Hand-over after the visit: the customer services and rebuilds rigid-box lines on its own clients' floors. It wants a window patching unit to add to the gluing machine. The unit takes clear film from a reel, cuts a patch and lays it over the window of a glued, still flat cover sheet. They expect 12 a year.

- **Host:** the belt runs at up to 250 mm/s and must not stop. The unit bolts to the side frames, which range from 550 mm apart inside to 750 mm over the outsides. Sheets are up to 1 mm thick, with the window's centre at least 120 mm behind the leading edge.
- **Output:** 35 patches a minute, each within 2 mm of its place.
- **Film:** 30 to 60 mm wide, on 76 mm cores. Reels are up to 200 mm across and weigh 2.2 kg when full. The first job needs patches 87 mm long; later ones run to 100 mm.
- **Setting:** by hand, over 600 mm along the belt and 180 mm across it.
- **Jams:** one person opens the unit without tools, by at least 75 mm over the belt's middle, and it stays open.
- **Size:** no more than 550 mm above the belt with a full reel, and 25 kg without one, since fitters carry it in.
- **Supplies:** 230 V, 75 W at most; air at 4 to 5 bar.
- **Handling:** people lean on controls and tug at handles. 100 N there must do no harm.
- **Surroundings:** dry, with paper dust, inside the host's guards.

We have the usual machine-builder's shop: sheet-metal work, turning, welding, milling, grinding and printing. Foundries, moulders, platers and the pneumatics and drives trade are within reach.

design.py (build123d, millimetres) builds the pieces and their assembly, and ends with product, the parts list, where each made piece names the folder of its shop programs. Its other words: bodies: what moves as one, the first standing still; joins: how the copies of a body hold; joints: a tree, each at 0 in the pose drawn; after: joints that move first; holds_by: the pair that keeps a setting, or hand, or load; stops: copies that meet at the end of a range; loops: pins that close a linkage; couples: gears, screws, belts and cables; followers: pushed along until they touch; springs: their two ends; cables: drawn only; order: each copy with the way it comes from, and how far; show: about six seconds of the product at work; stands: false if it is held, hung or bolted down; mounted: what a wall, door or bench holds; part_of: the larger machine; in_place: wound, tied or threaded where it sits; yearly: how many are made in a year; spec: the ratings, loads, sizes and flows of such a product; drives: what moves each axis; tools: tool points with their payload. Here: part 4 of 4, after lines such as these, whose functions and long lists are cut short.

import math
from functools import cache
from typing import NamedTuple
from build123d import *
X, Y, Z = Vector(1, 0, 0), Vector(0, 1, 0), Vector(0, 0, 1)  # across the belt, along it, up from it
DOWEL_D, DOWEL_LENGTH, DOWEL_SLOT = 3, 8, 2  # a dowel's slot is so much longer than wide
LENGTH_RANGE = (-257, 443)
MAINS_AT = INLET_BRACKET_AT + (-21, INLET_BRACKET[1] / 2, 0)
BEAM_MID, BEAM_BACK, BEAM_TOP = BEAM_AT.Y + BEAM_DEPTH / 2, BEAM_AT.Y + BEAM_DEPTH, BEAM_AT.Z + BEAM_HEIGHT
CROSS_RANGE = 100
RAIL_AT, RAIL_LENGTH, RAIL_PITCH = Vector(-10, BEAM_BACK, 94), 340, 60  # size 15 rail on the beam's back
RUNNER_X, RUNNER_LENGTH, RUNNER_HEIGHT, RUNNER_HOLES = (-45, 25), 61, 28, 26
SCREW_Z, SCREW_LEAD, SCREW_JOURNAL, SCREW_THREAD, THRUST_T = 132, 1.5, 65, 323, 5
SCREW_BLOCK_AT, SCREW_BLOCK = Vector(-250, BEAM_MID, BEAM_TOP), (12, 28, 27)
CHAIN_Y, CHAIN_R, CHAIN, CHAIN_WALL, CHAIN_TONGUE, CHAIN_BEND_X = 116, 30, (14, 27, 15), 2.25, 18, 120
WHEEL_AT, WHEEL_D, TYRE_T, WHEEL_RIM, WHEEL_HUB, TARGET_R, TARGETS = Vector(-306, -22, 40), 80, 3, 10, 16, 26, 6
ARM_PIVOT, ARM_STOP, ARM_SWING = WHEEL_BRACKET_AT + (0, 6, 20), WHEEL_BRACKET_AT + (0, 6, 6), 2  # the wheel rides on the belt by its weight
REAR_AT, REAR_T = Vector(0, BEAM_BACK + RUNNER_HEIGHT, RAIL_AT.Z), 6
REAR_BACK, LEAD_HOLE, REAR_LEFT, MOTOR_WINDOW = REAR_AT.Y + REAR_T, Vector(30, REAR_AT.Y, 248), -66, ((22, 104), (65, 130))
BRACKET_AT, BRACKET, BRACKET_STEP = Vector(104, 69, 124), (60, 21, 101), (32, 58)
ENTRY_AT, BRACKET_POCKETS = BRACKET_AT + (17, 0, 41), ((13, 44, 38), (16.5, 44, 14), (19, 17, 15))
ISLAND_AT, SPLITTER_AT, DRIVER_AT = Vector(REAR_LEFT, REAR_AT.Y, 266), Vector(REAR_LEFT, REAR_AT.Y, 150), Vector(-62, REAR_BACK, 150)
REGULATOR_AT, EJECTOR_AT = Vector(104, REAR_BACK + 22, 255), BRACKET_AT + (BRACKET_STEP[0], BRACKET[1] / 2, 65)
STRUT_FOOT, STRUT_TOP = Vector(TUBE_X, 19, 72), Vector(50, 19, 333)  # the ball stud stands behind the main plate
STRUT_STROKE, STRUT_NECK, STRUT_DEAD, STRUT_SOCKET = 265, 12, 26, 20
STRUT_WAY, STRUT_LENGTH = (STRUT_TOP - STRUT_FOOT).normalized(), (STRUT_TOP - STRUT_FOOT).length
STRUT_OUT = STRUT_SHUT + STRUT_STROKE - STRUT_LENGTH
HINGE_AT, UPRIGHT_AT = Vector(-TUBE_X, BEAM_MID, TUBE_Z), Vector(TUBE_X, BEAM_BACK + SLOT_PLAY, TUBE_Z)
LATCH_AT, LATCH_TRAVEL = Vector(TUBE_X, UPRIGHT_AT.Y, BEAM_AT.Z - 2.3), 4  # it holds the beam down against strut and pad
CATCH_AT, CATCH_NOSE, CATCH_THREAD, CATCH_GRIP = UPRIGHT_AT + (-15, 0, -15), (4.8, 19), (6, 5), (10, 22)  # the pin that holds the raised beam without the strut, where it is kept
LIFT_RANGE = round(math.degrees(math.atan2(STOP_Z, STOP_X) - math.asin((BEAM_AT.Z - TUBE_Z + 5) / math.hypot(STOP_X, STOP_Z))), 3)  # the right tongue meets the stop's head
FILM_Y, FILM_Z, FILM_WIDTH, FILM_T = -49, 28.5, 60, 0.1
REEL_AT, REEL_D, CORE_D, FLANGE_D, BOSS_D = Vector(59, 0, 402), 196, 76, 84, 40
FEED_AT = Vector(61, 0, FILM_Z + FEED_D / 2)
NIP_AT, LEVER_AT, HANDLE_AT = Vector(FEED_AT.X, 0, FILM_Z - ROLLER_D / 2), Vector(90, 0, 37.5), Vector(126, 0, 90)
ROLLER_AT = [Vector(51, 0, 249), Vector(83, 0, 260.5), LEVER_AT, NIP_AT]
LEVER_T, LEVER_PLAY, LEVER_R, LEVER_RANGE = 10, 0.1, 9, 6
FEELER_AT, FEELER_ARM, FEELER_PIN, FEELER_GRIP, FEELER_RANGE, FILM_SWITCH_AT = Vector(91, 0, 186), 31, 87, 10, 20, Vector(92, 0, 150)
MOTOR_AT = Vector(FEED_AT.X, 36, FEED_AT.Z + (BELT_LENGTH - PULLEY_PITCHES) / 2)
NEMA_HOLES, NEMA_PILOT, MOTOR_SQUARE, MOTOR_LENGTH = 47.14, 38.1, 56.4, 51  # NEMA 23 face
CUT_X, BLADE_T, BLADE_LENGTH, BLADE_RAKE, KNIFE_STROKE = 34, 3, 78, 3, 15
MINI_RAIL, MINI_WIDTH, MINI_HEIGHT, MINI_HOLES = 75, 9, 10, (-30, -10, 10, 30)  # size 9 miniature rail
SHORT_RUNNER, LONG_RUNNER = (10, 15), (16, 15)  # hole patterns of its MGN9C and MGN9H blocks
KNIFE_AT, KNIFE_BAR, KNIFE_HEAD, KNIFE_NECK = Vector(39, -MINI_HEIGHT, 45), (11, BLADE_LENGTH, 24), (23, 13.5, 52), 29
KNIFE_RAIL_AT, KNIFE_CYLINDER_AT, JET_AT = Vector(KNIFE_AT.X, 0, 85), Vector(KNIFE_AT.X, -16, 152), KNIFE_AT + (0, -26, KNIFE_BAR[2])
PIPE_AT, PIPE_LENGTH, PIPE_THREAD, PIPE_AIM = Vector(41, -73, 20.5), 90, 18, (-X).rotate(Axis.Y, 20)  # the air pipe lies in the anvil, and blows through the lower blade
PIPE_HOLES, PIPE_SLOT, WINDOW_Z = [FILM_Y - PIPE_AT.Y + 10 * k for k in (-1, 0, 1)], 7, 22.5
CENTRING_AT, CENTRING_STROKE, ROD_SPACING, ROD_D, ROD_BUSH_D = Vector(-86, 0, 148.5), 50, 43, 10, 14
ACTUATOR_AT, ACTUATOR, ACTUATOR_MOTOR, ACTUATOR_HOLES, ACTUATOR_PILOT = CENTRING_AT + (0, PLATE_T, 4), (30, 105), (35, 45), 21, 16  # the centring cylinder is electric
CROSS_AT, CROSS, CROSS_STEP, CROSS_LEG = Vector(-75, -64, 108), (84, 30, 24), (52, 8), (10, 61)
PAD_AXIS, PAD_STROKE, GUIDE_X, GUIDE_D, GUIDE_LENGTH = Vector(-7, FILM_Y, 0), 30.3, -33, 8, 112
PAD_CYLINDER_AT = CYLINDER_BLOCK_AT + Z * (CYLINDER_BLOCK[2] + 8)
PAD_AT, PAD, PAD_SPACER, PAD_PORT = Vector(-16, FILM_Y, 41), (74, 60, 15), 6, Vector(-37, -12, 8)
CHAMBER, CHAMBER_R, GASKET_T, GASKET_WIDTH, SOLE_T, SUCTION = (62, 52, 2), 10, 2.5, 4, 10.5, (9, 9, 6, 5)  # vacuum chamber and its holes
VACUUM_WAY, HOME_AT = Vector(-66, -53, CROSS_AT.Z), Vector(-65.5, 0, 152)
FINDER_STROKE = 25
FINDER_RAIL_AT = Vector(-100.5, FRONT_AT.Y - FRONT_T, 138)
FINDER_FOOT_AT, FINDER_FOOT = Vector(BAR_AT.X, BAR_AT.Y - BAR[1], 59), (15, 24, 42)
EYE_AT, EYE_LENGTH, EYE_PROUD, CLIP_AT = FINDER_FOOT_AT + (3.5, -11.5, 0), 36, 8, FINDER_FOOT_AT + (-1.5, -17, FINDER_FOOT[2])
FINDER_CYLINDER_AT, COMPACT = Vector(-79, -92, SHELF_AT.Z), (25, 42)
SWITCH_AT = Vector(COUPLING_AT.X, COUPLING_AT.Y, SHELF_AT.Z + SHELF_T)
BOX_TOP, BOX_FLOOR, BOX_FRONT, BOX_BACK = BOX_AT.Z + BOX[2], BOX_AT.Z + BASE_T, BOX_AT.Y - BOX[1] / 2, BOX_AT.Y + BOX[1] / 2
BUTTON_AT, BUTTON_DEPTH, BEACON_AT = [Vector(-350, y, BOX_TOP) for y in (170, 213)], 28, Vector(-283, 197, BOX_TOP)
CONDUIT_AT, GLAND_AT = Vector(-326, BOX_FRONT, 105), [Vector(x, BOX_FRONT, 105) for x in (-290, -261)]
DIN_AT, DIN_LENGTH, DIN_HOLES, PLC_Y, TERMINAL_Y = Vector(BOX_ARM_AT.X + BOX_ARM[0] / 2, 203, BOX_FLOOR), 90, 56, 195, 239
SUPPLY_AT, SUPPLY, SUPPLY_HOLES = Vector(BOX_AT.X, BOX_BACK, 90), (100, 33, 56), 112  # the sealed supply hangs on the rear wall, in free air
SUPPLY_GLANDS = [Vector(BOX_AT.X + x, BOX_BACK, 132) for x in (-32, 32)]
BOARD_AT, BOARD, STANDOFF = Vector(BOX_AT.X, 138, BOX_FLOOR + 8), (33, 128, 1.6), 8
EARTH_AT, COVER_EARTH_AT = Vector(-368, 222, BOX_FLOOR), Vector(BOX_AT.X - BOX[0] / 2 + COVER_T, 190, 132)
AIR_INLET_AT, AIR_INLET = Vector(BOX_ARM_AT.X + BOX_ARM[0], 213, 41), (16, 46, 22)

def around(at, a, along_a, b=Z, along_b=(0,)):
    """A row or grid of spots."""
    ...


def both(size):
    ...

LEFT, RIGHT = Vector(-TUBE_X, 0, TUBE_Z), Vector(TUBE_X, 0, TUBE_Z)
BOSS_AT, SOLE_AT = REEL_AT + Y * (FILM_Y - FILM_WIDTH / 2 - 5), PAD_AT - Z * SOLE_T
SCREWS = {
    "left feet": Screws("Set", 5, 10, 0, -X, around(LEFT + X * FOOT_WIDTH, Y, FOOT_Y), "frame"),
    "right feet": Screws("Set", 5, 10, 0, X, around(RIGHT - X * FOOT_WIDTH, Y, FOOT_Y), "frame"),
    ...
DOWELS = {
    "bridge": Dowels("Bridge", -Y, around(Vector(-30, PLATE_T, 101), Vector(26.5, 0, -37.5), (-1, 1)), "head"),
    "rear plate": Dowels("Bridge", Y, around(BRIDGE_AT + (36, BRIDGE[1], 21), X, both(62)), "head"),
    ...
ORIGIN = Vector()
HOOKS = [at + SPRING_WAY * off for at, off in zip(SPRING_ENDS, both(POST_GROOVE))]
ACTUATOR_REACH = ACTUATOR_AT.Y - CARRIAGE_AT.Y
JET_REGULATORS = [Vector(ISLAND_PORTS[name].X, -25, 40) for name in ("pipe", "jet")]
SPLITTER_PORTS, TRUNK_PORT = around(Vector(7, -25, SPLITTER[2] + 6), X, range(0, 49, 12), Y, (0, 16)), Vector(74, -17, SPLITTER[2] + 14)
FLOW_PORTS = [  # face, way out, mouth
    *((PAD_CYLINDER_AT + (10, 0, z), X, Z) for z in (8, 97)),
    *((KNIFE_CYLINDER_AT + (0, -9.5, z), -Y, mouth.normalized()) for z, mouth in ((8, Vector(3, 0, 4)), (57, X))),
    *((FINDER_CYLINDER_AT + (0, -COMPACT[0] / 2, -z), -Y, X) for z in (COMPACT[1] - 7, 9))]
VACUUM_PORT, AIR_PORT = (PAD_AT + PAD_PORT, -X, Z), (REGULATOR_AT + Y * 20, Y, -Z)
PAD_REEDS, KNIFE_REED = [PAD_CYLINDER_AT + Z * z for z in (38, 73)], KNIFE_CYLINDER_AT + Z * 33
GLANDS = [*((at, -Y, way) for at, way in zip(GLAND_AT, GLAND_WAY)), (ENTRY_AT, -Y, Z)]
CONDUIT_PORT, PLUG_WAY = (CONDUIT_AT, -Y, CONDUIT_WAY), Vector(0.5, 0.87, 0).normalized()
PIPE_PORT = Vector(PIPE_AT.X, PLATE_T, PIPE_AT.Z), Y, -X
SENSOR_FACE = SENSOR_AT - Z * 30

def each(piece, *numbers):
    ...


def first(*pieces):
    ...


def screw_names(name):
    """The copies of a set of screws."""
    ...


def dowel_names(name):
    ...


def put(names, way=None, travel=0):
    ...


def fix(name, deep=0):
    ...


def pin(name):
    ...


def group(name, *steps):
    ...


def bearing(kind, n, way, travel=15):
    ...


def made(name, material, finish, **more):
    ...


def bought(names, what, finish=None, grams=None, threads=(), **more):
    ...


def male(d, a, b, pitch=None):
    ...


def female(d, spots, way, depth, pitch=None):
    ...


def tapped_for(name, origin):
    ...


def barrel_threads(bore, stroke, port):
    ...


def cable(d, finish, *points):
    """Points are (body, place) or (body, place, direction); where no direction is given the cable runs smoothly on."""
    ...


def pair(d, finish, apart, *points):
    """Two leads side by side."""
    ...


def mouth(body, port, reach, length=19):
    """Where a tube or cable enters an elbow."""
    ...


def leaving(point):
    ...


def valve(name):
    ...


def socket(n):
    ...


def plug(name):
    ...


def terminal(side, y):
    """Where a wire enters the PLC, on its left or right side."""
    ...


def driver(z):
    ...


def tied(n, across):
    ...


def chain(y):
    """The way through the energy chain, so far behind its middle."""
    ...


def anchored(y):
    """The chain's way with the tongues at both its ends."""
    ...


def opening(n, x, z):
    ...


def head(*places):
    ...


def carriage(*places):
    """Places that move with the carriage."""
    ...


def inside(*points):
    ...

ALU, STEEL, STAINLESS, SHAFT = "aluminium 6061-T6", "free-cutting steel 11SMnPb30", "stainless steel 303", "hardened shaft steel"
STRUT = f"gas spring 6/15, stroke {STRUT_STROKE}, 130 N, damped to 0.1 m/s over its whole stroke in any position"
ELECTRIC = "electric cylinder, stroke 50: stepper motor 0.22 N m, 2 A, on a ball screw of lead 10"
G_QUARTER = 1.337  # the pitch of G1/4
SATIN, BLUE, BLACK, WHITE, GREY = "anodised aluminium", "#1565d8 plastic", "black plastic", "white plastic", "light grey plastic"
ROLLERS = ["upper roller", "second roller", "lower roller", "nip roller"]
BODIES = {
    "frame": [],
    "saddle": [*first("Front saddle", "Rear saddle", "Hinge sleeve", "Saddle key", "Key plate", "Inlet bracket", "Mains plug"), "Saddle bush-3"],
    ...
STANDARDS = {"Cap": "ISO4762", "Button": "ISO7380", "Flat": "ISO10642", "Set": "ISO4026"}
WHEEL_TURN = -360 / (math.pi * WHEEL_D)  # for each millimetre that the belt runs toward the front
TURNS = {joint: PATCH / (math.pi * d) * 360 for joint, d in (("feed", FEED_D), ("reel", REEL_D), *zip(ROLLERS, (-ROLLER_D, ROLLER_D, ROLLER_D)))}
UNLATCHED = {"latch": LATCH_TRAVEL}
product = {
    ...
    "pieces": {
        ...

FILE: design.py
        **made("Box cover", "steel DC01", "#d5dade paint"),
        **made("Interface board", "FR4", "green"),

        **{s.piece: {"bought": f"{STANDARDS[s.kind]} M{s.m}x{s.length}"} for s in SCREWS.values()},
        **bought("Nut M4", "ISO4032 M4"),
        **bought("Nut M6", "ISO4032 M6"),
        **bought("Nut M12", "ISO4035 M12x1.5"),
        **bought("Nut M16", "ISO4035 M16x1.5"),
        **bought("Nut M20", "ISO4035 M20x1.5"),
        **bought("Small gland", "GLAND M12"),
        **bought("Dowel", f"ISO2338 {DOWEL_D}x{DOWEL_LENGTH}"),
        **bought("Nut M8x1", "ISO4035 M8x1"),
        **bought("Brake nut", "ISO7040 M8"),
        **bought("Brake washer", "ISO7089 M8"),
        **bought("Clip 6", "DIN6799 6"),
        **bought("Clip 9", "DIN6799 9"),
        **bought("Stop pin", "ISO2338 6x20"),
        **bought("Lever stop", "ISO2338 5x16"),
        # These four sizes of bearing are ordered as 2RS, with rubber seals on both sides
        **bought("Wheel bearing inner, Wheel bearing outer", "BEARING 688"),
        **bought("Feed bearing inner, Feed bearing outer", "BEARING 608"),
        **bought("Roller bearing inner, Roller bearing outer", "BEARING 6800"),
        **bought("Reel bearing inner, Reel bearing outer", "BEARING 6001"),
        **bought("Centring rod", "hardened and ground shaft 10 h6 x 120", "steel", 74, material=SHAFT),
        **bought("Guide rod", "hardened and ground shaft 8 h6 x 112", "steel", 44, material=SHAFT),
        **bought("Feeler pin", "ground stainless steel pin 3 m6 x 87", "stainless steel", 5),
        **bought("Tube plug", "ribbed plug for tube 22 x 3", BLACK, 2, material="HDPE"),  # drawn without its ribs
        **bought("Saddle bush", "flanged sintered bronze bush 22 x 26 x 15", "bronze", 17, material="sintered bronze"),
        **bought("Screw bush", "flanged sintered bronze bush 6 x 10 x 12", "bronze", 5, material="sintered bronze"),
        **bought("Carriage bush", "flanged sintered bronze bush 10 x 14 x 16", "bronze", 9, material="sintered bronze"),
        **bought("Guide bush", "flanged sintered bronze bush 8 x 12 x 20", "bronze", 9, material="sintered bronze"),
        **bought("Thrust bearing", "thrust ball bearing 6 x 14 x 5", "steel", 2.5),
        **bought("Thrust washer", "thrust ball bearing 6 x 14 x 5", "steel", 1.2),
        **bought("Cylinder spacer", "aluminium spacer 6.4 x 12 x 10", "aluminium", 2),
        **bought("Pad spacer", "aluminium spacer 5.3 x 12 x 6", "aluminium", 1.5),
        **bought("Stop spacer", "steel spacer 6.4 x 10 x 10", "zinc steel", 3.6),
        **bought("Tube post", "aluminium spacer 4.3 x 11 x 20", "aluminium", 4),
        **bought("Set collar", "clamp collar 6 x 12 x 8 with its screw", "stainless steel", 5),  # drawn without slit and screw
        **bought("Shoulder screw", "shoulder screw 6 x 8, M5", "stainless steel", 6, [male(5, 0, -8)]),
        **bought("Blade screw", "shoulder screw 4 x 10, M3, low head", "stainless steel", 2, [male(3, 0, -6)]),
        **bought("Arm screw", "shoulder screw ISO 7379 6 x 25, M5", "stainless steel", 9, [male(5, 0, -9.5)]),
        **bought("Latch", "index plunger M8x1, pin 4, with rest position", "blackened steel", 8, [male(8, 0, 16, 1)]),
        **bought("Latch pin", "index plunger M8x1, pin 4, with rest position", BLACK, 5),
        **bought("Catch pin", "thumb screw M6 x 5 with a plain nose of 4.8 x 19 and a grip of 10 x 22", "stainless steel", 17, [male(6, 0, -CATCH_THREAD[1])]),
        **bought("Ball stud", STRUT, "zinc steel", 5, [male(5, 0, -8)]),
        **bought("Strut tube", STRUT, BLACK, 135),
        **bought("Strut rod", STRUT, "blackened steel", 75),
        **bought("Cross rail", "profile rail size 15 x 340", "steel", 490),
        **bought("Cross runner", "ball runner block size 15, with wipers", "steel", 180, female(4, around(Z * RUNNER_HEIGHT, X, both(RUNNER_HOLES), Y, both(RUNNER_HOLES)), -Z, 5)),
        **bought("Mini rail", "miniature profile rail size 9 x 75", "stainless steel", 28),
        **bought("Knife runner", "miniature ball runner block MGN9C", "stainless steel", 16, female(3, around(Z * MINI_HEIGHT, X, both(SHORT_RUNNER[0]), Y, both(SHORT_RUNNER[1])), -Z, 3)),
        **bought("Finder runner", "miniature ball runner block MGN9H", "stainless steel", 26, female(3, around(Z * MINI_HEIGHT, X, both(LONG_RUNNER[0]), Y, both(LONG_RUNNER[1])), -Z, 3)),
        **bought("Cross screw", "trapezoidal lead screw Tr8x1.5 with a 6 mm journal", "steel", 120, [male(8, 0, SCREW_THREAD, SCREW_LEAD)]),
        **bought("Cross nut", "bronze flange nut Tr8x1.5", "bronze", 13, female(8, [-Z * 3.5], Z, 15, SCREW_LEAD)),
        **bought("Cross knob", "fluted knob 22, bore 6, with its clamp screw", BLACK, 8),  # drawn without that screw
        **bought("Reel knob", "six-lobe knob 37, M8", BLACK, 26, female(8, [ORIGIN], Z, 26)),
        **bought("Handle", "cylindrical handle 20 x 46, M6", BLACK, 20, [male(6, 0, -7)]),
        **bought("Film reel", "reel of cellophane 60 wide on a 76 core", "#d9d3a8 plastic", 2200, prop=True),
        **bought("Film web", "cellophane film 60 wide", "clear", 3, prop=True, flexible=True),
        **bought("Motor", "stepper motor NEMA 23, 1.0 N m, 2 A", "black paint", 560),
        **bought("Motor shaft", "stepper motor NEMA 23, 1.0 N m, 2 A", "steel", 85),
        **bought("Pulley", "toothed pulley HTD 3M, 20 teeth, bore 8", "aluminium", 11, female(3, [Vector(11, 0, 14)], -X, 7)),
        **bought("Belt", "toothed belt HTD 354-3M-9", "black rubber", 8, material="rubber CR"),
        **bought("Centring cylinder", ELECTRIC, "aluminium", 520, female(3, around(ORIGIN, X, both(ACTUATOR_HOLES), Y, both(ACTUATOR_HOLES)), Z, 8)),
        **bought("Centring piston", ELECTRIC, "stainless steel", 55, female(5, [-Z * ACTUATOR_REACH], Z, 13)),
        **bought("Pad cylinder", "air cylinder ISO 6432 16 x 50, magnetic, rod 50 longer", "aluminium", 85, barrel_threads(16, 50, X)),
        **bought("Pad piston", "air cylinder ISO 6432 16 x 50, magnetic, rod 50 longer", "stainless steel", 39, [male(6, -72, -88)]),
        **bought("Knife cylinder", "air cylinder ISO 6432 12 x 15, magnetic, rod 27 longer", "aluminium", 62, barrel_threads(12, KNIFE_STROKE, -Y)[1:]),
        **bought("Knife piston", "air cylinder ISO 6432 12 x 15, magnetic, rod 27 longer", "stainless steel", 24, [male(6, -49, -65)]),
        **bought("Finder cylinder", "compact air cylinder 12 x 25", "aluminium", 55,
                 [*female(4, around(ORIGIN, X - Y, both(15.5)), -Z, 8), *female(5, around(-Y * COMPACT[0] / 2, -Z, (9, COMPACT[1] - 7)), Y, 5)]),
        **bought("Finder piston", "compact air cylinder 12 x 25", "stainless steel", 12, [male(5, -48, -57)]),
        **bought("Flow regulator", "push-in flow regulator M5 for tube 6", GREY, 9, [male(5, 0, -4)]),
        **bought("Small flow regulator", "push-in flow regulator M5 for tube 4", GREY, 8, [male(5, 0, -4)]),
        **bought("Elbow", "push-in elbow M5 for tube 6", GREY, 5, [male(5, 0, -4)]),
        **bought("Air elbow", "push-in elbow G1/4 for tube 8", GREY, 18, [male(13.2, 0, -8, G_QUARTER)]),
        **bought("Air inlet", "push-in shut-off valve 3/2 for tube 8, with mounting holes", "dark grey plastic", 28),
        **bought("Dump valve", "soft-start and dump valve 3/2, G1/4, 24 V 2 W", "dark grey plastic", 160, [{**male(13.2, 0, 0, G_QUARTER), "to": X * 8}]),
        **bought("Jet regulator", "screw-in pressure regulator M10x1, 0.1 to 2 bar", "chrome", 14, [male(10, 0, -8, 1)]),
        **bought("Pipe elbow", "push-in elbow, female M6, for tube 4", GREY, 6, female(6, [ORIGIN], Z, 8)),
        **bought("Jet fitting", "straight push-in fitting M5 for tube 6", "chrome", 5, [male(5, 0, -4)]),
        **bought("Pad reed", "reed switch 24 V in a clip for a 16 mm cylinder", BLACK, 8),
        **bought("Knife reed", "reed switch 24 V in a clip for a 12 mm cylinder", BLACK, 7),
        **bought("Valve island", "valve island 24 V 6 W: three 5/2 and three 3/2 valves", "dark grey plastic", 420, [*tapped_for("island", ISLAND_AT), *female(10, JET_REGULATORS, -Z, 10, 1)]),
        **bought("Splitter", "terminal box 24 V with 25 terminals, a gland for the trunk and ten for leads", BLACK, 130),
        **bought("Stepper driver", "two-axis stepper driver 24 V, 2.8 A an axis, 3200 steps a turn", "black paint", 280),
        **bought("Filter regulator", "filter regulator with shut-off, G1/4, 0.5 to 8 bar", "#1440a8 plastic", 210,
                 [*female(13.2, [Y * 20], -Y, 10, G_QUARTER), *female(13.2, [-X * 20], X, 10, G_QUARTER)]),
        **bought("Ejector", "vacuum ejector with automatic blow-off, nozzle 1.0", BLACK, 20),
        **bought("Wheel switch", "inductive switch M18x1, 24 V, 8 mm range", "stainless steel", 50, [male(18, 0, 60, 1), male(12, 60, 67, 1)]),
        **bought("Wheel switch plug", "angled M12 plug of the inductive switch", BLACK, 12, female(12, [ORIGIN], Z, 7.5, 1)),
        **bought("Switch nut", "lock nut M18x1", "stainless steel", 7, female(18, [ORIGIN], Z, 4, 1)),
        **bought("Film switch", "inductive switch M8x1, 24 V, 2 mm range", "blackened steel", 10, [male(8, 0, 30, 1)]),
        **bought("Home switch", "block proximity switch 24 V, 17 x 22 x 14, 4 mm range", BLACK, 12),
        **bought("Finder eye", "diffuse photoelectric switch M5 x 36, 24 V, 50 mm range", "stainless steel", 5, [male(5, 3 - EYE_PROUD, EYE_LENGTH - EYE_PROUD, 0.5)]),
        **bought("Eye clip", "cable clip for an M6 screw", BLACK, 0.3, material="PA6"),
        **bought("Cable tie", "cable tie 2.5 wide", "#12306e plastic", 0.2, material="PA6"),
        **bought("Chain end", "end bracket of an energy chain 27 x 15, bend radius 30", BLACK, 6, material="PA6-GF30"),
        **bought("Limit switch", "limit switch with side plunger, 24 V 3 A", "dark grey plastic", 50),
        **bought("Limit switch head", "limit switch with side plunger, 24 V 3 A", "#d01c3c plastic", 15),
        **bought("Limit switch plunger", "limit switch with side plunger, 24 V 3 A", "stainless steel", 2),
        **bought("Grommet", "snap-in cable grommet for a 22 hole in a 6 mm plate", "black rubber", 4, material="rubber CR"),

        **bought("Entry bush", "screw-in cable bush M16x1.5", BLACK, 2, [male(16, 0, -14, 1.5)], material="PA6"),
        **bought("DIN rail", "top-hat rail EN 60715 35 x 7.5 x 90", "zinc steel", 31),
        **bought("PLC", "compact PLC 24 V 3 W, 16 inputs, 12 transistor outputs, four for pulses", GREY, 240),
        **bought("Power supply", "sealed power supply 230 V to 24 V 3.2 A, class II, with leads", "dark grey plastic", 330),
        **bought("Mains terminal", "rail terminals 230 V: live with a fuse T1A, and neutral", GREY, 28),
        **bought("Standoff", "hexagon spacer M3 x 8, male and female", "brass", 1.5, [male(3, 0, -4), *female(3, [Z * STANDOFF], -Z, 6)]),
        **bought("Earth lug", "ring terminal M4 with toothed washer", "brass", 0.4),
        **bought("Legend plate", "legend plate holder 30 x 45 for a 22 mm button", BLACK, 2),
        **bought("Start button", "push button 22 mm, 24 V, normally open", "chrome", 30, [male(22, 0, -14, 1)]),
        **bought("Stop button", "push button 22 mm, 24 V, normally shut", "chrome", 30, [male(22, 0, -14, 1)]),
        **bought("Button nut", "ring nut M22x1", BLACK, 2, female(22, [ORIGIN], Z, 6, 1)),
        **bought("Beacon base", "LED beacon 24 V 2 W", "#dde2e6 plastic", 55, female(46, [Z * 28], -Z, 6, 1.5), material="ABS"),
        **bought("Beacon lens", "LED beacon 24 V 2 W", "#d0143c plastic", 25, [male(46, 0, -5, 1.5)], material="PC"),
        **bought("Gland", "elbow cable gland M16x1.5 for cables of 5 to 10", BLACK, 12, [male(16, 0, -10, 1.5)]),
        **bought("Conduit elbow", "elbow fitting M20x1.5 for conduit 16", BLACK, 16, [male(20, 0, -14, 1.5)]),
        **bought("Mains plug", "mains inlet 230 V 10 A with earth, M20x1.5, with a socket for conduit 16", BLACK, 40, [male(20, 0, 10, 1.5)]),
    },
    "bodies": {body: [*names, *(n for name, s in SCREWS.items() if s.body == body for n in screw_names(name)), *(n for name, d in DOWELS.items() if d.body == body for n in dowel_names(name))]
               for body, names in BODIES.items()},
    # The bearings' inner rings slide on their shafts, and are held by shoulder, collar or clip.
    "joins": [
        *([end, tube, "press"] for end, tube in zip(each("Tube plug", 1, 2, 3, 4), each("Tube", 1, 1, 2, 2))),
        *(["Hinge sleeve-1", saddle, "press"] for saddle in first("Front saddle", "Rear saddle")),
        *([copy, saddle, "press"] for copy, saddle in zip(each("Saddle bush", 1, 2, 3), first("Right saddle", "Right saddle", "Front saddle"))),
        *([copy, f"{d.host}-1", "press"] for name, d in DOWELS.items() for copy in dowel_names(name)),
        *([copy, "Beam-1", "press"] for copy in each("Stop pin", 1, 2)),
        *([copy, "Carriage-1", "press"] for copy in each("Carriage bush", 1, 2, 3, 4)),
        *([outer, housing, "press"] for kind, housings in (("Wheel", each("Wheel", 1, 1)), ("Reel", each("Reel housing", 1, 1)), ("Feed", first("Main plate", "Feed yoke")),
                                                           ("Roller", each("Roller", 1, 1, 2, 2, 3, 3, 4, 4)))
          for outer, housing in zip(each(f"{kind} bearing outer", *range(1, 9)), housings)),
        ["Screw bush-1", "Screw block-1", "press"], ["Guide bush-1", "Cross bracket-1", "press"], ["Lever stop-1", "Main plate-1", "press"], ["Grommet-1", "Rear plate-1", "snap"],
        ["Tyre-1", "Wheel-1", "glue"], ["Feed sleeve-1", "Feed shaft-1", "glue"], ["Feeler pin-1", "Feeler arm-1", "press"], ["Brake felt-1", "Reel housing-1", "glue"],
        ["Set collar-1", "Cross screw-1", "clamp"], ["Cross knob-1", "Cross screw-1", "clamp"], ["Set collar-2", "Finder rod-1", "clamp"], ["Set collar-3", "Finder rod-1", "clamp"],
        ["Pad reed-1", "Pad cylinder-1", "clamp"], ["Pad reed-2", "Pad cylinder-1", "clamp"], ["Knife reed-1", "Knife cylinder-1", "clamp"],
        ["PLC-1", "DIN rail-1", "snap"], ["Mains terminal-1", "DIN rail-1", "snap"],
        ["Clip 6-1", "Wheel axle-1", "snap"], ["Clip 6-2", "Feed shaft-1", "snap"], ["Clip 9-1", "Spindle-1", "snap"],
    ],
    # The mounting width is set by moving the tongues along the hole rows and turning the feet; it is drawn at one setting and isn't listed as a joint
    # The saddles' clamps are undone and both saddles pushed along together; each is listed as a slide of its own, closed by the strut
    "joints": [
        {"name": "lengthwise", "type": "slide", "on": "frame", "moves": "saddle", "at": LEFT, "axis": Y, "range": LENGTH_RANGE, "holds_by": ["Saddle key-1", "Tube-1"]},
        {"name": "right lengthwise", "type": "slide", "on": "frame", "moves": "right saddle", "at": RIGHT, "axis": Y, "range": LENGTH_RANGE, "holds_by": ["Saddle key-2", "Tube-2"]},
        # The strut holds the beam up; down, it is the latch that holds it
        {"name": "lift", "type": "hinge", "on": "saddle", "moves": "beam", "at": HINGE_AT, "axis": -Y, "range": [0, LIFT_RANGE], "after": UNLATCHED, "holds_by": ["Strut tube-1", "Strut rod-1"]},
        {"name": "latch", "type": "slide", "on": "right saddle", "moves": "latch", "at": LATCH_AT, "axis": Y, "range": [0, LATCH_TRAVEL], "holds_by": ["Latch-1", "Latch pin-1"]},
        {"name": "strut swing", "type": "hinge", "on": "right saddle", "moves": "strut", "at": STRUT_FOOT, "axis": Y},
        {"name": "strut stroke", "type": "slide", "on": "strut", "moves": "strut rod", "at": STRUT_TOP, "axis": STRUT_WAY, "range": [STRUT_OUT - STRUT_STROKE, STRUT_OUT]},
        {"name": "cross knob", "type": "hinge", "on": "beam", "moves": "cross screw", "at": [SCREW_BLOCK_AT.X, BEAM_MID, SCREW_Z], "axis": X, "range": both(2 * CROSS_RANGE * 360 / SCREW_LEAD), "after": {"lift": 0}},
        {"name": "cross", "type": "slide", "on": "beam", "moves": "head", "at": RAIL_AT, "axis": X, "range": [-CROSS_RANGE, CROSS_RANGE]},
        {"name": "wheel arm", "type": "hinge", "on": "beam", "moves": "wheel arm", "at": ARM_PIVOT, "axis": X, "range": [-ARM_SWING, ARM_SWING], "holds_by": "load"},
        {"name": "measuring wheel", "type": "hinge", "on": "wheel arm", "moves": "wheel", "at": WHEEL_AT, "axis": X},
        {"name": "reel", "type": "hinge", "on": "head", "moves": "reel", "at": REEL_AT, "axis": Y},
        {"name": "nip lever", "type": "hinge", "on": "head", "moves": "lever", "at": LEVER_AT, "axis": -Y, "range": [0, LEVER_RANGE]},
        *({"name": name, "type": "hinge", "on": "lever" if at is NIP_AT else "head", "moves": name, "at": at + Y * FILM_Y, "axis": Y} for name, at in zip(ROLLERS, ROLLER_AT)),
        {"name": "feeler", "type": "hinge", "on": "head", "moves": "feeler", "at": FEELER_AT, "axis": Y, "range": [0, FEELER_RANGE], "holds_by": "load"},  # the film stops it at 0; without film it hangs plumb
        {"name": "feed", "type": "hinge", "on": "head", "moves": "feed", "at": FEED_AT, "axis": Y},
        {"name": "motor", "type": "hinge", "on": "head", "moves": "rotor", "at": MOTOR_AT, "axis": Y},
        {"name": "knife", "type": "slide", "on": "head", "moves": "knife", "at": KNIFE_RAIL_AT, "axis": -Z, "range": [0, KNIFE_STROKE]},
        {"name": "centring", "type": "slide", "on": "head", "moves": "carriage", "at": CENTRING_AT, "axis": -Y, "range": [0, CENTRING_STROKE]},
        {"name": "pad", "type": "slide", "on": "carriage", "moves": "pad", "at": PAD_CYLINDER_AT, "axis": -Z, "range": [0, PAD_STROKE]},  # the sheet on the belt ends it; the cylinder has 50
        {"name": "finder", "type": "slide", "on": "head", "moves": "finder", "at": FINDER_RAIL_AT, "axis": -Z, "range": [0, FINDER_STROKE]},
        {"name": "plunger", "type": "slide", "on": "head", "moves": "plunger", "at": SWITCH_AT, "axis": -Z, "range": [0, 2]},
    ],
    "loops": [{"between": ["strut rod", "head"], "at": STRUT_TOP, "axis": Y, "type": "ball"}],
    "stops": [
        {"joint": "lengthwise", "at": LENGTH_RANGE[0], "between": ["Saddle bush-3", "Foot-1"]},
        {"joint": "lengthwise", "at": LENGTH_RANGE[1], "between": ["Rear saddle-1", "Foot-2"]},
        {"joint": "lift", "at": 0, "between": ["Right tongue-1", "Right saddle-1"]},
        {"joint": "lift", "at": LIFT_RANGE, "between": ["Right tongue-1", "Stop spacer-1"]},
        {"joint": "cross", "at": -CROSS_RANGE, "between": ["Cross runner-1", "Stop pin-1"]},
        {"joint": "cross", "at": CROSS_RANGE, "between": ["Cross runner-2", "Stop pin-2"]},
        *({"joint": "wheel arm", "at": at, "between": ["Arm screw-2", "Wheel bracket-1"]} for at in (-ARM_SWING, ARM_SWING)),
        {"joint": "nip lever", "at": LEVER_RANGE, "between": ["Nip lever-1", "Lever stop-1"]},
    ],
    "couples": [
        {"follows": "cross", "drive": "cross knob", "ratio": -SCREW_LEAD / 360, "between": ["Cross nut-1", "Cross screw-1"]},
        {"follows": "motor", "drive": "feed", "between": ["Pulley-2", "Pulley-1"], "belt": "Belt-1"},
        {"follows": "nip roller", "drive": "feed", "between": ["Roller-4", "Feed sleeve-1"], "friction": True},
    ],
    "followers": [{"joint": "plunger", "between": ["Limit switch plunger-1", "Finder rod-1"], "toward": 1}],
    "springs": [{"copy": "Nip spring-1", "from": ["lever", HOOKS[0]], "to": ["head", HOOKS[1]]}],
    # The air cylinders' forces are those at 4 and at 5 bar. The centring axis follows the belt by the wheel's pulses while the pad is down.
    "drives": [
        {"joint": "feed", "by": ["Motor-1", "Motor shaft-1"], "rated": 0.5, "peak": 1.0, "speed": 1700, "brake": False},
        {"joint": "knife", "by": ["Knife cylinder-1", "Knife piston-1"], "rated": 45, "peak": 56, "speed": 150},
        {"joint": "centring", "by": ["Centring cylinder-1", "Centring piston-1"], "rated": 80, "peak": 100, "speed": 300},
        {"joint": "pad", "by": ["Pad cylinder-1", "Pad piston-1"], "rated": 80, "peak": 100, "speed": 400},
        {"joint": "finder", "by": ["Finder cylinder-1", "Finder piston-1"], "rated": 45, "peak": 56, "speed": 200},
    ],
    "tools": [{"on": "Pad sole-1", "at": SOLE_AT, "payload_kg": 0.0004}],
    # Rails: 230 V 0.5 A by inlet and conduit to the fused terminal, and on to the supply; its earth to the lugs on box base and cover. 24 V 3.2 A from the supply to the board's fuse, thence
    # to the PLC (0.4 A with sensors and beacon) and, through the stop relay, to valves (0.25 A), dump valve (0.1 A) and stepper driver (1.7 A; feed and centring motor 2 A a phase each).
    # The stop button drops that relay: both motors stop, and the dump valve vents all cylinders. Start latches it.
    # PLC outputs, 10 of 12: feed step, centring step and direction, six valves, beacon. PLC inputs, 9 of 16: run from the board; wheel switch by its own lead; eye, limit switch, home switch,
    # film switch and three reeds by the trunk. The trunk has 25 cores of 0.25 mm2: seven sensors with their 24 V and 0 V, six valves, three for steps and direction, three each for the switched
    # 24 V and its return, and earth. It ends on the splitter's terminals, whence the island has a lead of 7 cores, the driver one of 5, the dump valve one of 2 and each sensor its own.
    # Air, 4 to 5 bar: inlet valve, energy chain, regulator, dump valve, island, then three cylinders and the ejector. Air pipe and jet have a valve and a regulator each, set to 0.3 bar:
    # the pipe blows while the film is fed, the jet only while the feed stands and the knife moves. The cover's leads are long enough to lay it beside the box, its earth lead the longest.
    "cables": [
        cable(6, BLUE, valve("pad down"), *head((-57, 40, 236)), *opening(0, -4, 6), *head((-64, -22, 256)), tied(0, 3), *head((-24, -38, 295)), tied(1, 3), mouth("carriage", FLOW_PORTS[1], 11)),
        cable(6, BLUE, valve("pad up"), *head((-53, 48, 237)), *opening(0, 2.5, 7), *head((-57, -19, 256)), tied(0, -3), *head((-22, -34, 301)), tied(1, -3),
              ("carriage", (27, -38, 250)), tied(2, 3), mouth("carriage", FLOW_PORTS[0], 11)),
        cable(6, BLUE, ("head", EJECTOR_AT + (-6, -5, 34), Z), *head((105, 62, 247), (40, 42, 246), (-25, 38, 232)), *opening(0, 7, 1), *head((-41, -26, 238)),
              *carriage((-31, -52, 252), (-24, -76, 236), (-24, -76, 206), (-36, -66, 178), (-58, -58, 152)), ("carriage", VACUUM_WAY + Z * CROSS[2], -Z), ("carriage", VACUUM_WAY, -Z), mouth("pad", VACUUM_PORT, 13)),
        cable(6, BLUE, valve("jet"), *head((35, 48, 238)), *opening(1, 2, -4), tied(3, 3), *head((57, -48, 194), (40, -62, 176), (38, -61, 146)), ("knife", (39, -44, 115)), ("knife", JET_AT + Z * 20, -Z)),
        cable(6, BLUE, valve("ejector"), *head((45, 78, 243), (95, 82, 250)), ("head", EJECTOR_AT + (-6, 5, 34), -Z)),
        cable(6, BLUE, ("head", REGULATOR_AT - X * 50, -X), ("head", LEAD_HOLE + (3, REAR_T, 4), -Y), *head((28, 72, 243)), leaving(valve("air"))),
        cable(8, BLACK, ("beam", AIR_INLET_AT + (AIR_INLET[0] / 2, -AIR_INLET[1] / 2, 2), -Y), *inside(((-280, 146, 43),), ((-220, 126, 52),), ((-150, 121.5, 67.5), X)), *anchored(5.5),
              *head((14, 148, 137), (36, 172, 160), (86, 166, 200)), mouth("head", AIR_PORT, 15, 22)),
        cable(4, BLUE, valve("pipe"), *head((-12, 48, 232), (14, 28, 204), (16, 22, 160), (15, 22, 70), (8, 23, 36)), mouth("head", PIPE_PORT, 13)),
        cable(4, BLUE, valve("knife down"), *head((25, 44, 241)), *opening(1, -4, 0), *head((64, -14, 226), (70, -28, 218)), mouth("head", FLOW_PORTS[3], 11)),
        cable(4, BLUE, valve("knife up"), *head((28, 52, 244)), *opening(1, 4, 3), *head((74, -14, 226)), tied(3, -3), mouth("head", FLOW_PORTS[2], 11)),
        cable(4, BLUE, valve("finder up"), *head((-48, 38, 230)), *opening(0, -8, 0), *head((-56, -40, 232), (-44, -100, 252)), mouth("head", FLOW_PORTS[4], 11)),
        cable(4, BLUE, valve("finder down"), *head((-46, 46, 228)), *opening(0, -6, -5), *head((-52, -40, 230), (-43, -100, 274)), mouth("head", FLOW_PORTS[5], 11)),
        *pair(1.5, WHITE, Z * 1.6, socket(4), *head((-26, 56, 216), (10, 48, 232), (48, 32, 237)), *opening(1, -5, 4), *head((57, -16, 232), (48, -36, 229), (30, -48, 224)),
              *carriage((18, -64, 204), (13, -72, 180), (2, -74, 183), (-4, -68, 200)), ("carriage", PAD_REEDS[1] + (0, -13.6, -10), Z)),
        *pair(1.5, WHITE, Z * 1.6, socket(6), *head((-14, 56, 214), (14, 45, 226), (48, 29, 231)), *opening(1, -6, -3), *head((56, -16, 227), (47, -34, 225), (29, -46, 219)),
              *carriage((23, -62, 198), (19, -74, 177), (9, -79, 184), (4, -68, 207)), ("carriage", PAD_REEDS[0] + (0, -13.6, 10), -Z)),
        cable(4, BLACK, socket(0), *head((-57, 50, 216)), *opening(0, -1, -8), *head((-60, -16, 222), (-80, -24, 262), (-95, -32, 298)), ("head", SWITCH_AT + (0, 80, 12.5), -Y)),
        cable(2.5, BLACK, socket(2), *head((-47, 50, 214)), *opening(0, 4, -7), *head((-52, -12, 205), (-55, -9, 185)), ("head", HOME_AT + (0, -7, 11), -Z)),
        cable(2.2, BLACK, socket(1), *head((-56, 58, 222)), *opening(0, -2.5, -3), *head((-64, -16, 214), (-92, -34, 204), (-104, -48, 198), (-114, -60, 170), (-112, -74, 110), (-100, -86, 72), (-90, -104, 60)),
              ("finder", (-84, -126, 78)), ("finder", (-83, -138, 104)), ("finder", EYE_AT + Z * (FINDER_FOOT[2] + 4), -Z), ("finder", EYE_AT + Z * (EYE_LENGTH - EYE_PROUD), -Z)),
        *pair(1.5, WHITE, X * 1.6, socket(3), *head((-30, 68, 222), (10, 54, 238), (45, 34, 236)), *opening(1, -2, 5), *head((60, -12, 228), (56, -24, 206), (46, -29, 203)),
              ("head", KNIFE_REED + (0, -11.6, 10), -Z)),
        cable(3, BLACK, socket(8), *head((0, 52, 210), (24, 48, 185), (32, 48, 156), (78, 46, 150)), ("head", FILM_SWITCH_AT + Y * 26, -Y)),
        cable(5, GREY, socket(5), *head((-20, 82, 222), (34, 80, 236), (54, 72, 264)), ("head", ISLAND_AT + (100, -20, 10), -X)),
        cable(5, BLACK, socket(9), *head((4, 80, 224)), ("head", LEAD_HOLE + (-4, 0, -4), Y), *head((32, 108, 243)), leaving(driver(88))),
        cable(3, BLACK, socket(7), *head((-8, 78, 232)), ("head", LEAD_HOLE + (-4, 0, 4), Y), *head((34, 116, 272), (44, 124, 290)), ("head", REGULATOR_AT + (-46, 6, 36), X)),
        cable(5, BLACK, driver(58), *head((40, 112, 212)), ("head", MOTOR_AT + (0, MOTOR_LENGTH, 18), -Y)),
        cable(5, BLACK, driver(28), *head((32, 130, 180), (14, 150, 186), (-60, 146, 196)), ("head", ACTUATOR_AT + (0, ACTUATOR[1] + 25, ACTUATOR_MOTOR[0] / 2), -Z)),
        cable(10, GREY, leaving(mouth("head", GLANDS[2], 14, 20)), *head((108, 52, 220), (78, 58, 234), (36, 70, 233)), ("head", SPLITTER_AT + TRUNK_PORT, -Z)),
        cable(10, BLACK, leaving(mouth("beam", GLANDS[1], 14, 20)), *inside(((-218, 90, 123),), ((-190, 100, 100),), ((-160, 110, 74),), ((-120, 111, 68.5), X)), *anchored(-5),
              *head((6, 142, 134), (36, 180, 142), (92, 176, 158)), ("head", ENTRY_AT + Y * (BRACKET[1] + REAR_T + 3), -Y), ("head", ENTRY_AT, -Y)),
        *(cable(CHAIN[2], BLACK, *chain(y)) for y in both(CHAIN[1] - CHAIN[2])),
        cable(5, BLACK, leaving(mouth("beam", GLANDS[0], 14, 20)), ("beam", (-288, 74, 143)), ("beam", (-272, 34, 149)), ("beam", SENSOR_FACE + Z * 82 + PLUG_WAY * 18, -PLUG_WAY)),
        cable(16, "black rubber", leaving(mouth("beam", CONDUIT_PORT, 18, 24)), ("saddle", MAINS_AT + Z * 24, -Z)),
        cable(4, "brown plastic", *inside((CONDUIT_AT + (0, 12, 4), Y), ((-345, 138, 110),), ((-372, 170, 108),), ((-372, 220, 106),), ((DIN_AT.X - 24, TERMINAL_Y - 3, BOX_FLOOR + 26), X))),
        cable(2.5, "green plastic", *inside((CONDUIT_AT + (0, 12, -4), Y), ((-348, 136, 100),), ((-373, 164, 80),), ((-371, 184, 68),), (EARTH_AT + (0, -4.5, 1.3), Y))),
        cable(2.5, "green plastic", *inside((EARTH_AT + (0, 0, 3.3), Z), ((-366, 240, 96),), ((-345, 236, 128),), ((-290, 228, 134),), ((-256, 200, 138),), ((-262, 150, 138),), ((-310, 132, 138),),
                                            ((-366, 144, 136),), (COVER_EARTH_AT + (1.5, -4.5, 0), Y))),
        cable(5, BLACK, *inside(((DIN_AT.X + 24, TERMINAL_Y, BOX_FLOOR + 26), X), ((-278, 238, 104),), ((-300, 226, 130),), ((-330, 226, 132),), (SUPPLY_GLANDS[0] - Y * 8, Y), (SUPPLY_GLANDS[0] + Y * 22, Y),
                                ((-362, 294, 128),), ((-377, 280, 114),), (SUPPLY_AT + (-SUPPLY[0] / 2, 20, 16), X))),
        cable(5, "red plastic", *inside((SUPPLY_AT + (SUPPLY[0] / 2, 20, 16), X), ((-243, 280, 114),), ((-258, 294, 128),), (SUPPLY_GLANDS[1] + Y * 22, -Y), (SUPPLY_GLANDS[1] - Y * 8, -Y),
                                        ((-252, 215, 124),), ((-250, 160, 114),), (plug("supply"), -Z))),
        cable(4, "red plastic", *inside((plug("PLC"), Z), ((-356, 150, 96),), ((-372, 160, 98),), terminal(-1, -24))),
        cable(4, "red plastic", *inside((plug("drives"), Z), ((-345, 140, 120),), ((-295, 138, 124),), ((-266, 130, 112),), (GLAND_AT[1] + Y * 10, -Y))),
        cable(3, GREY, *inside((plug("run"), Z), ((-358, 138, 92),), ((-373, 162, 90),), ((-373, 178, 93),), terminal(-1, -10))),
        *pair(2, GREY, X * 3.81, *inside((BUTTON_AT[0] - Z * BUTTON_DEPTH, -Z), ((-346, 156, 114),), ((-322, 150, 130),), ((-300, 186, 130),), ((-272, 180, 128),), ((-282, 140, 128),), ((-322, 128, 110),),
                                         (plug("start"), -Z))),
        *pair(2, GREY, X * 3.81, *inside((BUTTON_AT[1] - Z * BUTTON_DEPTH, -Z), ((-349, 196, 112),), ((-336, 194, 128),), ((-312, 214, 127),), ((-270, 212, 118),), ((-262, 170, 118),), ((-280, 132, 112),),
                                         (plug("stop"), -Z))),
        *pair(2, GREY, X * 3, *inside((BEACON_AT + Z * 12, -Z), (BEACON_AT - Z * 2, -Z), ((-286, 180, 138),), ((-300, 150, 136),), ((-272, 124, 136),), ((-250, 150, 130),), ((-248, 205, 108),), terminal(1, 24))),
        cable(3, GREY, *inside((GLAND_AT[0] + (2, 10, 0), Y), ((-280, 140, 104),), ((-258, 158, 98),), terminal(1, -24))),
        cable(6, GREY, *inside((GLAND_AT[1] + (2, 10, 0), Y), ((-250, 145, 102),), ((-248, 178, 96),), terminal(1, 0))),
    ],
    # The belt is looped over both pulleys as the motor goes on
    "order": [
        group("left saddle", put("Front saddle"), put("Saddle bush-3", -Y, 20), put("Hinge sleeve", Y, 20), put("Knuckle", Y, 60), put("Rear saddle", Y, 20), put("Box arm", X, 10), fix("box arm"),
              put("Inlet bracket", -X, 10), fix("inlet bracket")),
        group("right saddle", put("Right saddle"), put("Saddle bush-1", -Y, 20), put("Saddle bush-2", Y, 20), put("Strut lug", Z, 10), fix("lug"), put("Upright", Y, 10), fix("upright")),
        put(each("Tube", 1, 2)), put("@left saddle", -Y, 480), put("@right saddle", -Y, 450),
        put("Saddle key-1", -X, 15), put("Key plate-1", -X, 10), fix("left key plate"), put("Saddle key-2", X, 15), put("Key plate-2", X, 10), fix("right key plate"),
        put(each("Foot", 1, 3), -Y, 110), put(each("Foot", 2, 4), Y, 50), fix("left feet"), fix("right feet"), fix("left clamp"), fix("right clamp"),
        put(each("Tube plug", 1, 3), -Y, 15), put(each("Tube plug", 2, 4), Y, 15),

        group("wheel", put("Wheel"), put("Tyre", -X, 15), bearing("Wheel", 1, -X), bearing("Wheel", 2, X), put(each("Nut M6", *range(1, TARGETS + 1)), X, 10), fix("targets"),
              put("Wheel axle", X, 25), put("Clip 6-1", -Z, 50)),
        group("screw block", put("Screw block"), put("Screw bush", -X, 15)),
        group("beam", put("Beam"), put("Cross rail", Y, 10), fix("rail"), put("Cross runner-1", -X, 180), put("Cross runner-2", X, 180), put(each("Stop pin", 1, 2), Y, 15),
              put(["Left tongue", "Right tongue"], -Z, 15), fix("tongue"), put("@screw block", Z, 10), fix("screw block"), put("Wheel bracket", -Y, 10), fix("wheel bracket"),
              put("Wheel arm", -Y, 20), put(each("Arm screw", 1, 2), X, 45), put("@wheel", -X, 40), put("Nut M6-7", X, 20), put("Sensor plate", Z, 10), fix("sensor plate"),
              put("Switch nut-1", -Y, 40), put("Wheel switch", Z, 40), put("Switch nut-2", Z, 30), put("Wheel switch plug", Z, 10)),
        put("@beam", Z, 30), fix("knuckle"), put("Nut M8x1-2", Y, 10), put(["Latch", "Latch pin"], Y, 25), put("Stop spacer", -Y, 10), fix("lift stop"), put("Catch pin", Y, 35),

        group("rear plate", put("Rear plate"), put("Grommet", Y, 10), put("Rear bracket", -Y, 10), fix("rear bracket"), put("Entry bush", Y, 20), put("Ejector", Z, 40), fix("ejector"), put("Gland-3", -Y, 15),
              put("Valve island", -Y, 10), fix("island"), put(each("Jet regulator", 1, 2), Z, 12), put("Splitter", -Y, 10), fix("splitter"), put("Stepper driver", Y, 10), fix("driver"),
              put("Filter regulator", Y, 10), fix("regulator"), put("Dump valve", -X, 12), put("Air elbow", Y, 12), put("Chain bracket", Y, 10), fix("chain bracket"),
              put("Chain end-2", -Z, 10), fix("moving chain end")),
        group("tray", put("Cable tray"), put("Chain end-1", Z, 10), fix("fixed chain end")),
        put("@rear plate", Y, 40), fix("runners"), put("@tray", -Z, 25), fix("tray"),
        put(["Strut tube", "Strut rod", "Ball stud"], -Y, 30), put("Shoulder screw-1", -Y, 25),

        *(group(name, put(f"Roller-{n + 1}"), bearing("Roller", 2 * n + 1, Y), bearing("Roller", 2 * n + 2, -Y)) for n, name in enumerate(ROLLERS)),
        group("lever", put("Nip lever"), put("Nip pin", -Y, 10), fix("nip pin"), put("Spring post-1", Y, 10), fix("lever post"), put("Handle", -Y, 12),
              put("@nip roller", -Y, 90), put("Roller collar-4", -Y, 20)),
        group("feed roller", put("Feed shaft"), put("Feed sleeve", -Y, 80)),
        group("yoke", put("Feed yoke"), bearing("Feed", 2, Y)),
        group("motor", put("Motor mount"), put(["Motor", "Motor shaft"], Y, 30), fix("motor", 40), put("Pulley-2", -Y, 25), fix("motor pulley", 20)),
        group("knife", put("Knife bar"), put("Upper blade", -X, 10), put(each("Blade spring", 1, 2), -X, 10), put(each("Blade screw", 1, 2), -X, 25), put("Jet fitting", Z, 10)),
        group("pad", put("Pad"), put("Pad gasket", -Z, 10), put("Pad sole", -Z, 10), fix("sole"), put("Elbow-1", -X, 10), put(each("Pad spacer", 1, 2), Z, 10),
              put("Pad plate", Z, 10), fix("pad"), put("Guide rod", Z, 15), fix("guide rod"), put("Nut M6-8", Z, 10)),
        group("cylinder block", put("Cylinder block"), pin("cylinder block")),
        group("carriage", put("Carriage"), put(each("Carriage bush", 1, 3), Y, 20), put(each("Carriage bush", 2, 4), -Y, 20), pin("cross bracket"), put("Cross bracket", X, 10), fix("cross bracket"),
              put("Guide bush", Z, 30), put("@cylinder block", Z, 10), fix("cylinder block"), put("Tube post", X, 10), fix("tube post"), put("Nut M16-1", Z, 10),
              put(["Pad cylinder", "Pad piston"], Z, 100), put(each("Flow regulator", 1, 2), X, 10), put(each("Pad reed", 1, 2), -Y, 20), put("@pad", -Z, 80)),
        group("finder", put("Finder bar"), put("Finder foot", -Y, 10), fix("finder foot"), put("Finder eye", -Z, 35), fix("eye"), put("Eye clip", Z, 10), fix("eye clip"),
              put("Coupling", -Y, 60), fix("coupling"), put("Finder rod", Z, 95),
              fix("finder rod"), put("Set collar-2", -Z, 30), put("Set collar-3", Z, 60)),
        group("shelf", put("Switch shelf"), put(["Finder cylinder", "Finder piston"], -Z, 20), fix("finder cylinder"), put(each("Small flow regulator", 3, 4), -Y, 10),
              put(["Limit switch", "Limit switch head", "Limit switch plunger"], Z, 10), fix("switch")),
        group("housing", put("Reel housing"), bearing("Reel", 1, -Y), bearing("Reel", 2, Y), put("Brake felt", Y, 10)),
        group("bridge", put("Bridge"), pin("bridge"), pin("rear plate")),
        group("front plate", put("Front plate"), pin("finder rail")),

        group("head", put("Main plate"), put("Lever stop", -Y, 12), pin("wall"), pin("yoke"), pin("anvil"), pin("knife rail"), put("@bridge", Y, 10), fix("bridge"), put("Cross nut", -X, 60), fix("nut"),
              put("Wall", -Y, 10), fix("wall"), put("Anvil", -Y, 10), fix("anvil"), put("Spring post-2", Y, 10), fix("plate post"),
              put("Air pipe", -Y, 110), fix("pipe plug", 15), put("Pipe elbow", Y, 15), put("Lower blade", -X, 10), fix("lower blade"),
              put("Mini rail-1", -Y, 10), fix("knife rail"), put("Knife runner", Z, 60), put("@knife", -Y, 100), fix("knife bar"), put("Nut M6-9", Z, 10),
              put(["Knife cylinder", "Knife piston"], Z, 20), put("Cylinder spacer", Z, 25), fix("knife cylinder"), put(each("Small flow regulator", 1, 2), -Y, 10), put("Knife reed", -Y, 20),
              bearing("Feed", 1, -Y), put("@lever", -Y, 110), put(each("Roller pin", 1, 2, 3), -Y, 20), fix("pins"), put("Nut M6-10", -Y, 10), put("Film rod", -Y, 20), fix("rod end"),
              put([f"@{name}" for name in ROLLERS[:1]], -Y, 90), put([f"@{name}" for name in ROLLERS[1:2]], -Y, 90), put([f"@{name}" for name in ROLLERS[2:3]], -Y, 90),
              put(each("Roller collar", 1, 2, 3), -Y, 20), fix("collars"), put("@feed roller", -Y, 145), fix("nip collar"), put("Pulley-1", Y, 35), fix("feed pulley"),
              put("@motor", Y, 30), {"put": ["Belt-1"], "in_place": "wound"}, fix("motor mount", 20), put("@yoke", Y, 35), fix("yoke"), put("Clip 6-2", -Z, 20), put("Nip spring", Y, 20),
              put("Film switch", Y, 20), put("Nut M8x1-1", -Y, 10), put("Feeler arm", -Y, 15), put("Feeler pin", -Y, 15), put("Shoulder screw-2", -Y, 20),
              put(["Centring cylinder", "Centring piston"], Y, 20), fix("centring cylinder"), put("Home switch", -Y, 10), fix("home switch"), put(each("Centring rod", 1, 2), -Y, 15),
              put("@carriage", -Y, 140), fix("centring piston", 35), put("@front plate", -Y, 15), fix("front plate"), fix("rods"), put("Mini rail-2", -Y, 10), fix("finder rail"),
              put("Finder runner", Z, 50), put("Finder adapter", -Y, 10), fix("adapter"), put("@finder", -Y, 50), fix("finder bar"), put("@shelf", Z, 70), fix("shelf"),
              put("@housing", Y, 15), fix("housing"), put("Spindle", -Y, 90), put("Clip 9", Z, 30), put("Brake disc", Y, 40), put("Brake spring", Y, 40), put("Brake washer", Y, 20),
              put("Brake nut", Y, 20), put("Reel hub", -Y, 100), fix("hub", 20)),
        put("@head", -Y, 140), fix("rear plate"),
        put(["Thrust bearing", "Thrust washer"], Z, 20), put("Cross screw", X, 400), put("Set collar-1", -X, 55), put("Cross knob", -X, 20),

        group("cover", put("Box cover"), put(each("Legend plate", 1, 2), Z, 10), put(["Start button", "Stop button"], Z, 45), put(each("Button nut", 1, 2), -Z, 45),
              put(["Beacon base", "Beacon lens"], Z, 10), fix("beacon", 20), put(each("Nut M4", 1, 2), -Z, 10), fix("cover earth"), put("Earth lug-2", X, 10), put("Nut M4-3", X, 10)),
        group("box", put("Box base"), put(each("Gland", 1, 2), -Y, 15), put(each("Nut M16", 2, 3), Y, 15), put("Conduit elbow", -Y, 20), put("Nut M20", Y, 15),
              put("Power supply", Y, 10), fix("supply"), put("Earth lug-1", Z, 10), fix("earth")),
        put("Air inlet", X, 10), fix("air inlet"), put("@box", Z, 40), fix("box"), put("DIN rail", Z, 100), fix("din rail"),
        put(each("Standoff", 1, 2, 3, 4), Z, 10), put("Interface board", Z, 100), fix("board"), put(["PLC", "Mains terminal"], Z, 100),
        put(each("Small gland", 1, 2), Y, 15), {"put": each("Nut M12", 1, 2), "path": [-Y * 10, Z * 30]}, put("@cover", Z, 100), fix("cover left"), fix("cover right"), put("Mains plug", -Z, 30),

        group("flange", put("Reel flange"), put("Flange boss", -Y, 10), fix("boss")),
        put("Film reel", -Y, 100), put("@flange", -Y, 40), put("Reel knob", -Y, 20), {"put": ["Film web-1"], "in_place": "threaded"},
        {"put": each("Cable tie", 1, 2, 3, 4), "in_place": "tied"},
    ],
    "show": [
        {"move": {"lift": 0, "lengthwise": -120, "cross knob": -60 * 360 / SCREW_LEAD}, "seconds": 1.2},
        {"move": {**TURNS, "finder": FINDER_STROKE, "measuring wheel": 80 * WHEEL_TURN}, "seconds": 0.8, "steady": True},
        {"move": {"knife": KNIFE_STROKE, "measuring wheel": 100 * WHEEL_TURN}, "seconds": 0.2, "steady": True},
        {"move": {"knife": 0, "finder": 0, "measuring wheel": 130 * WHEEL_TURN}, "seconds": 0.3, "steady": True},
        {"move": {"centring": CENTRING_STROKE / 2, "pad": PAD_STROKE, "measuring wheel": (130 + CENTRING_STROKE / 2) * WHEEL_TURN}, "seconds": 0.25, "steady": True},
        {"move": {"centring": CENTRING_STROKE, "pad": 0, "measuring wheel": (130 + CENTRING_STROKE) * WHEEL_TURN}, "seconds": 0.25, "steady": True},
        {"move": {"centring": 0, "measuring wheel": (170 + CENTRING_STROKE) * WHEEL_TURN}, "seconds": 0.4, "steady": True},
        {"move": {"lift": 0, "lengthwise": 0, "cross knob": 0}, "seconds": 1},
        {"move": {"lift": 0, **UNLATCHED}, "seconds": 0.2},
        {"move": {"lift": LIFT_RANGE}, "seconds": 0.8},
        {"move": {"lift": 0}, "seconds": 0.8},
        {"move": {"lift": 0, "latch": 0}, "seconds": 0.2},
    ],
    "spec": {
        "grams": 22000,
        "size": [None, None, 500], "volts": 230, "watts": 75,
        "loads": [{"on": "Pad sole-1", "newtons": 100, "way": Z}, {"on": "Box cover-1", "newtons": 100, "way": -Z}, {"on": "Upright-1", "newtons": 100, "way": Y},
                  {"on": "Handle-1", "newtons": 100, "way": Z}],
        "flows": [{"of": "air", "bar": 1, "in": PAD_AT + PAD_PORT + X * 6, "out": SOLE_AT + (SUCTION[0] / 2, 0, 3), "bore": 1.5},
                  {"of": "air", "bar": 2, "in": PIPE_AT + Y * (PIPE_LENGTH - 2), "out": PIPE_AT + Y * PIPE_HOLES[1] + PIPE_AIM * 2, "bore": 1},
                  {"of": "air", "bar": 2, "in": JET_AT + Z * 8, "out": JET_AT - Z * (KNIFE_BAR[2] - 1), "bore": 2}],
    },
}
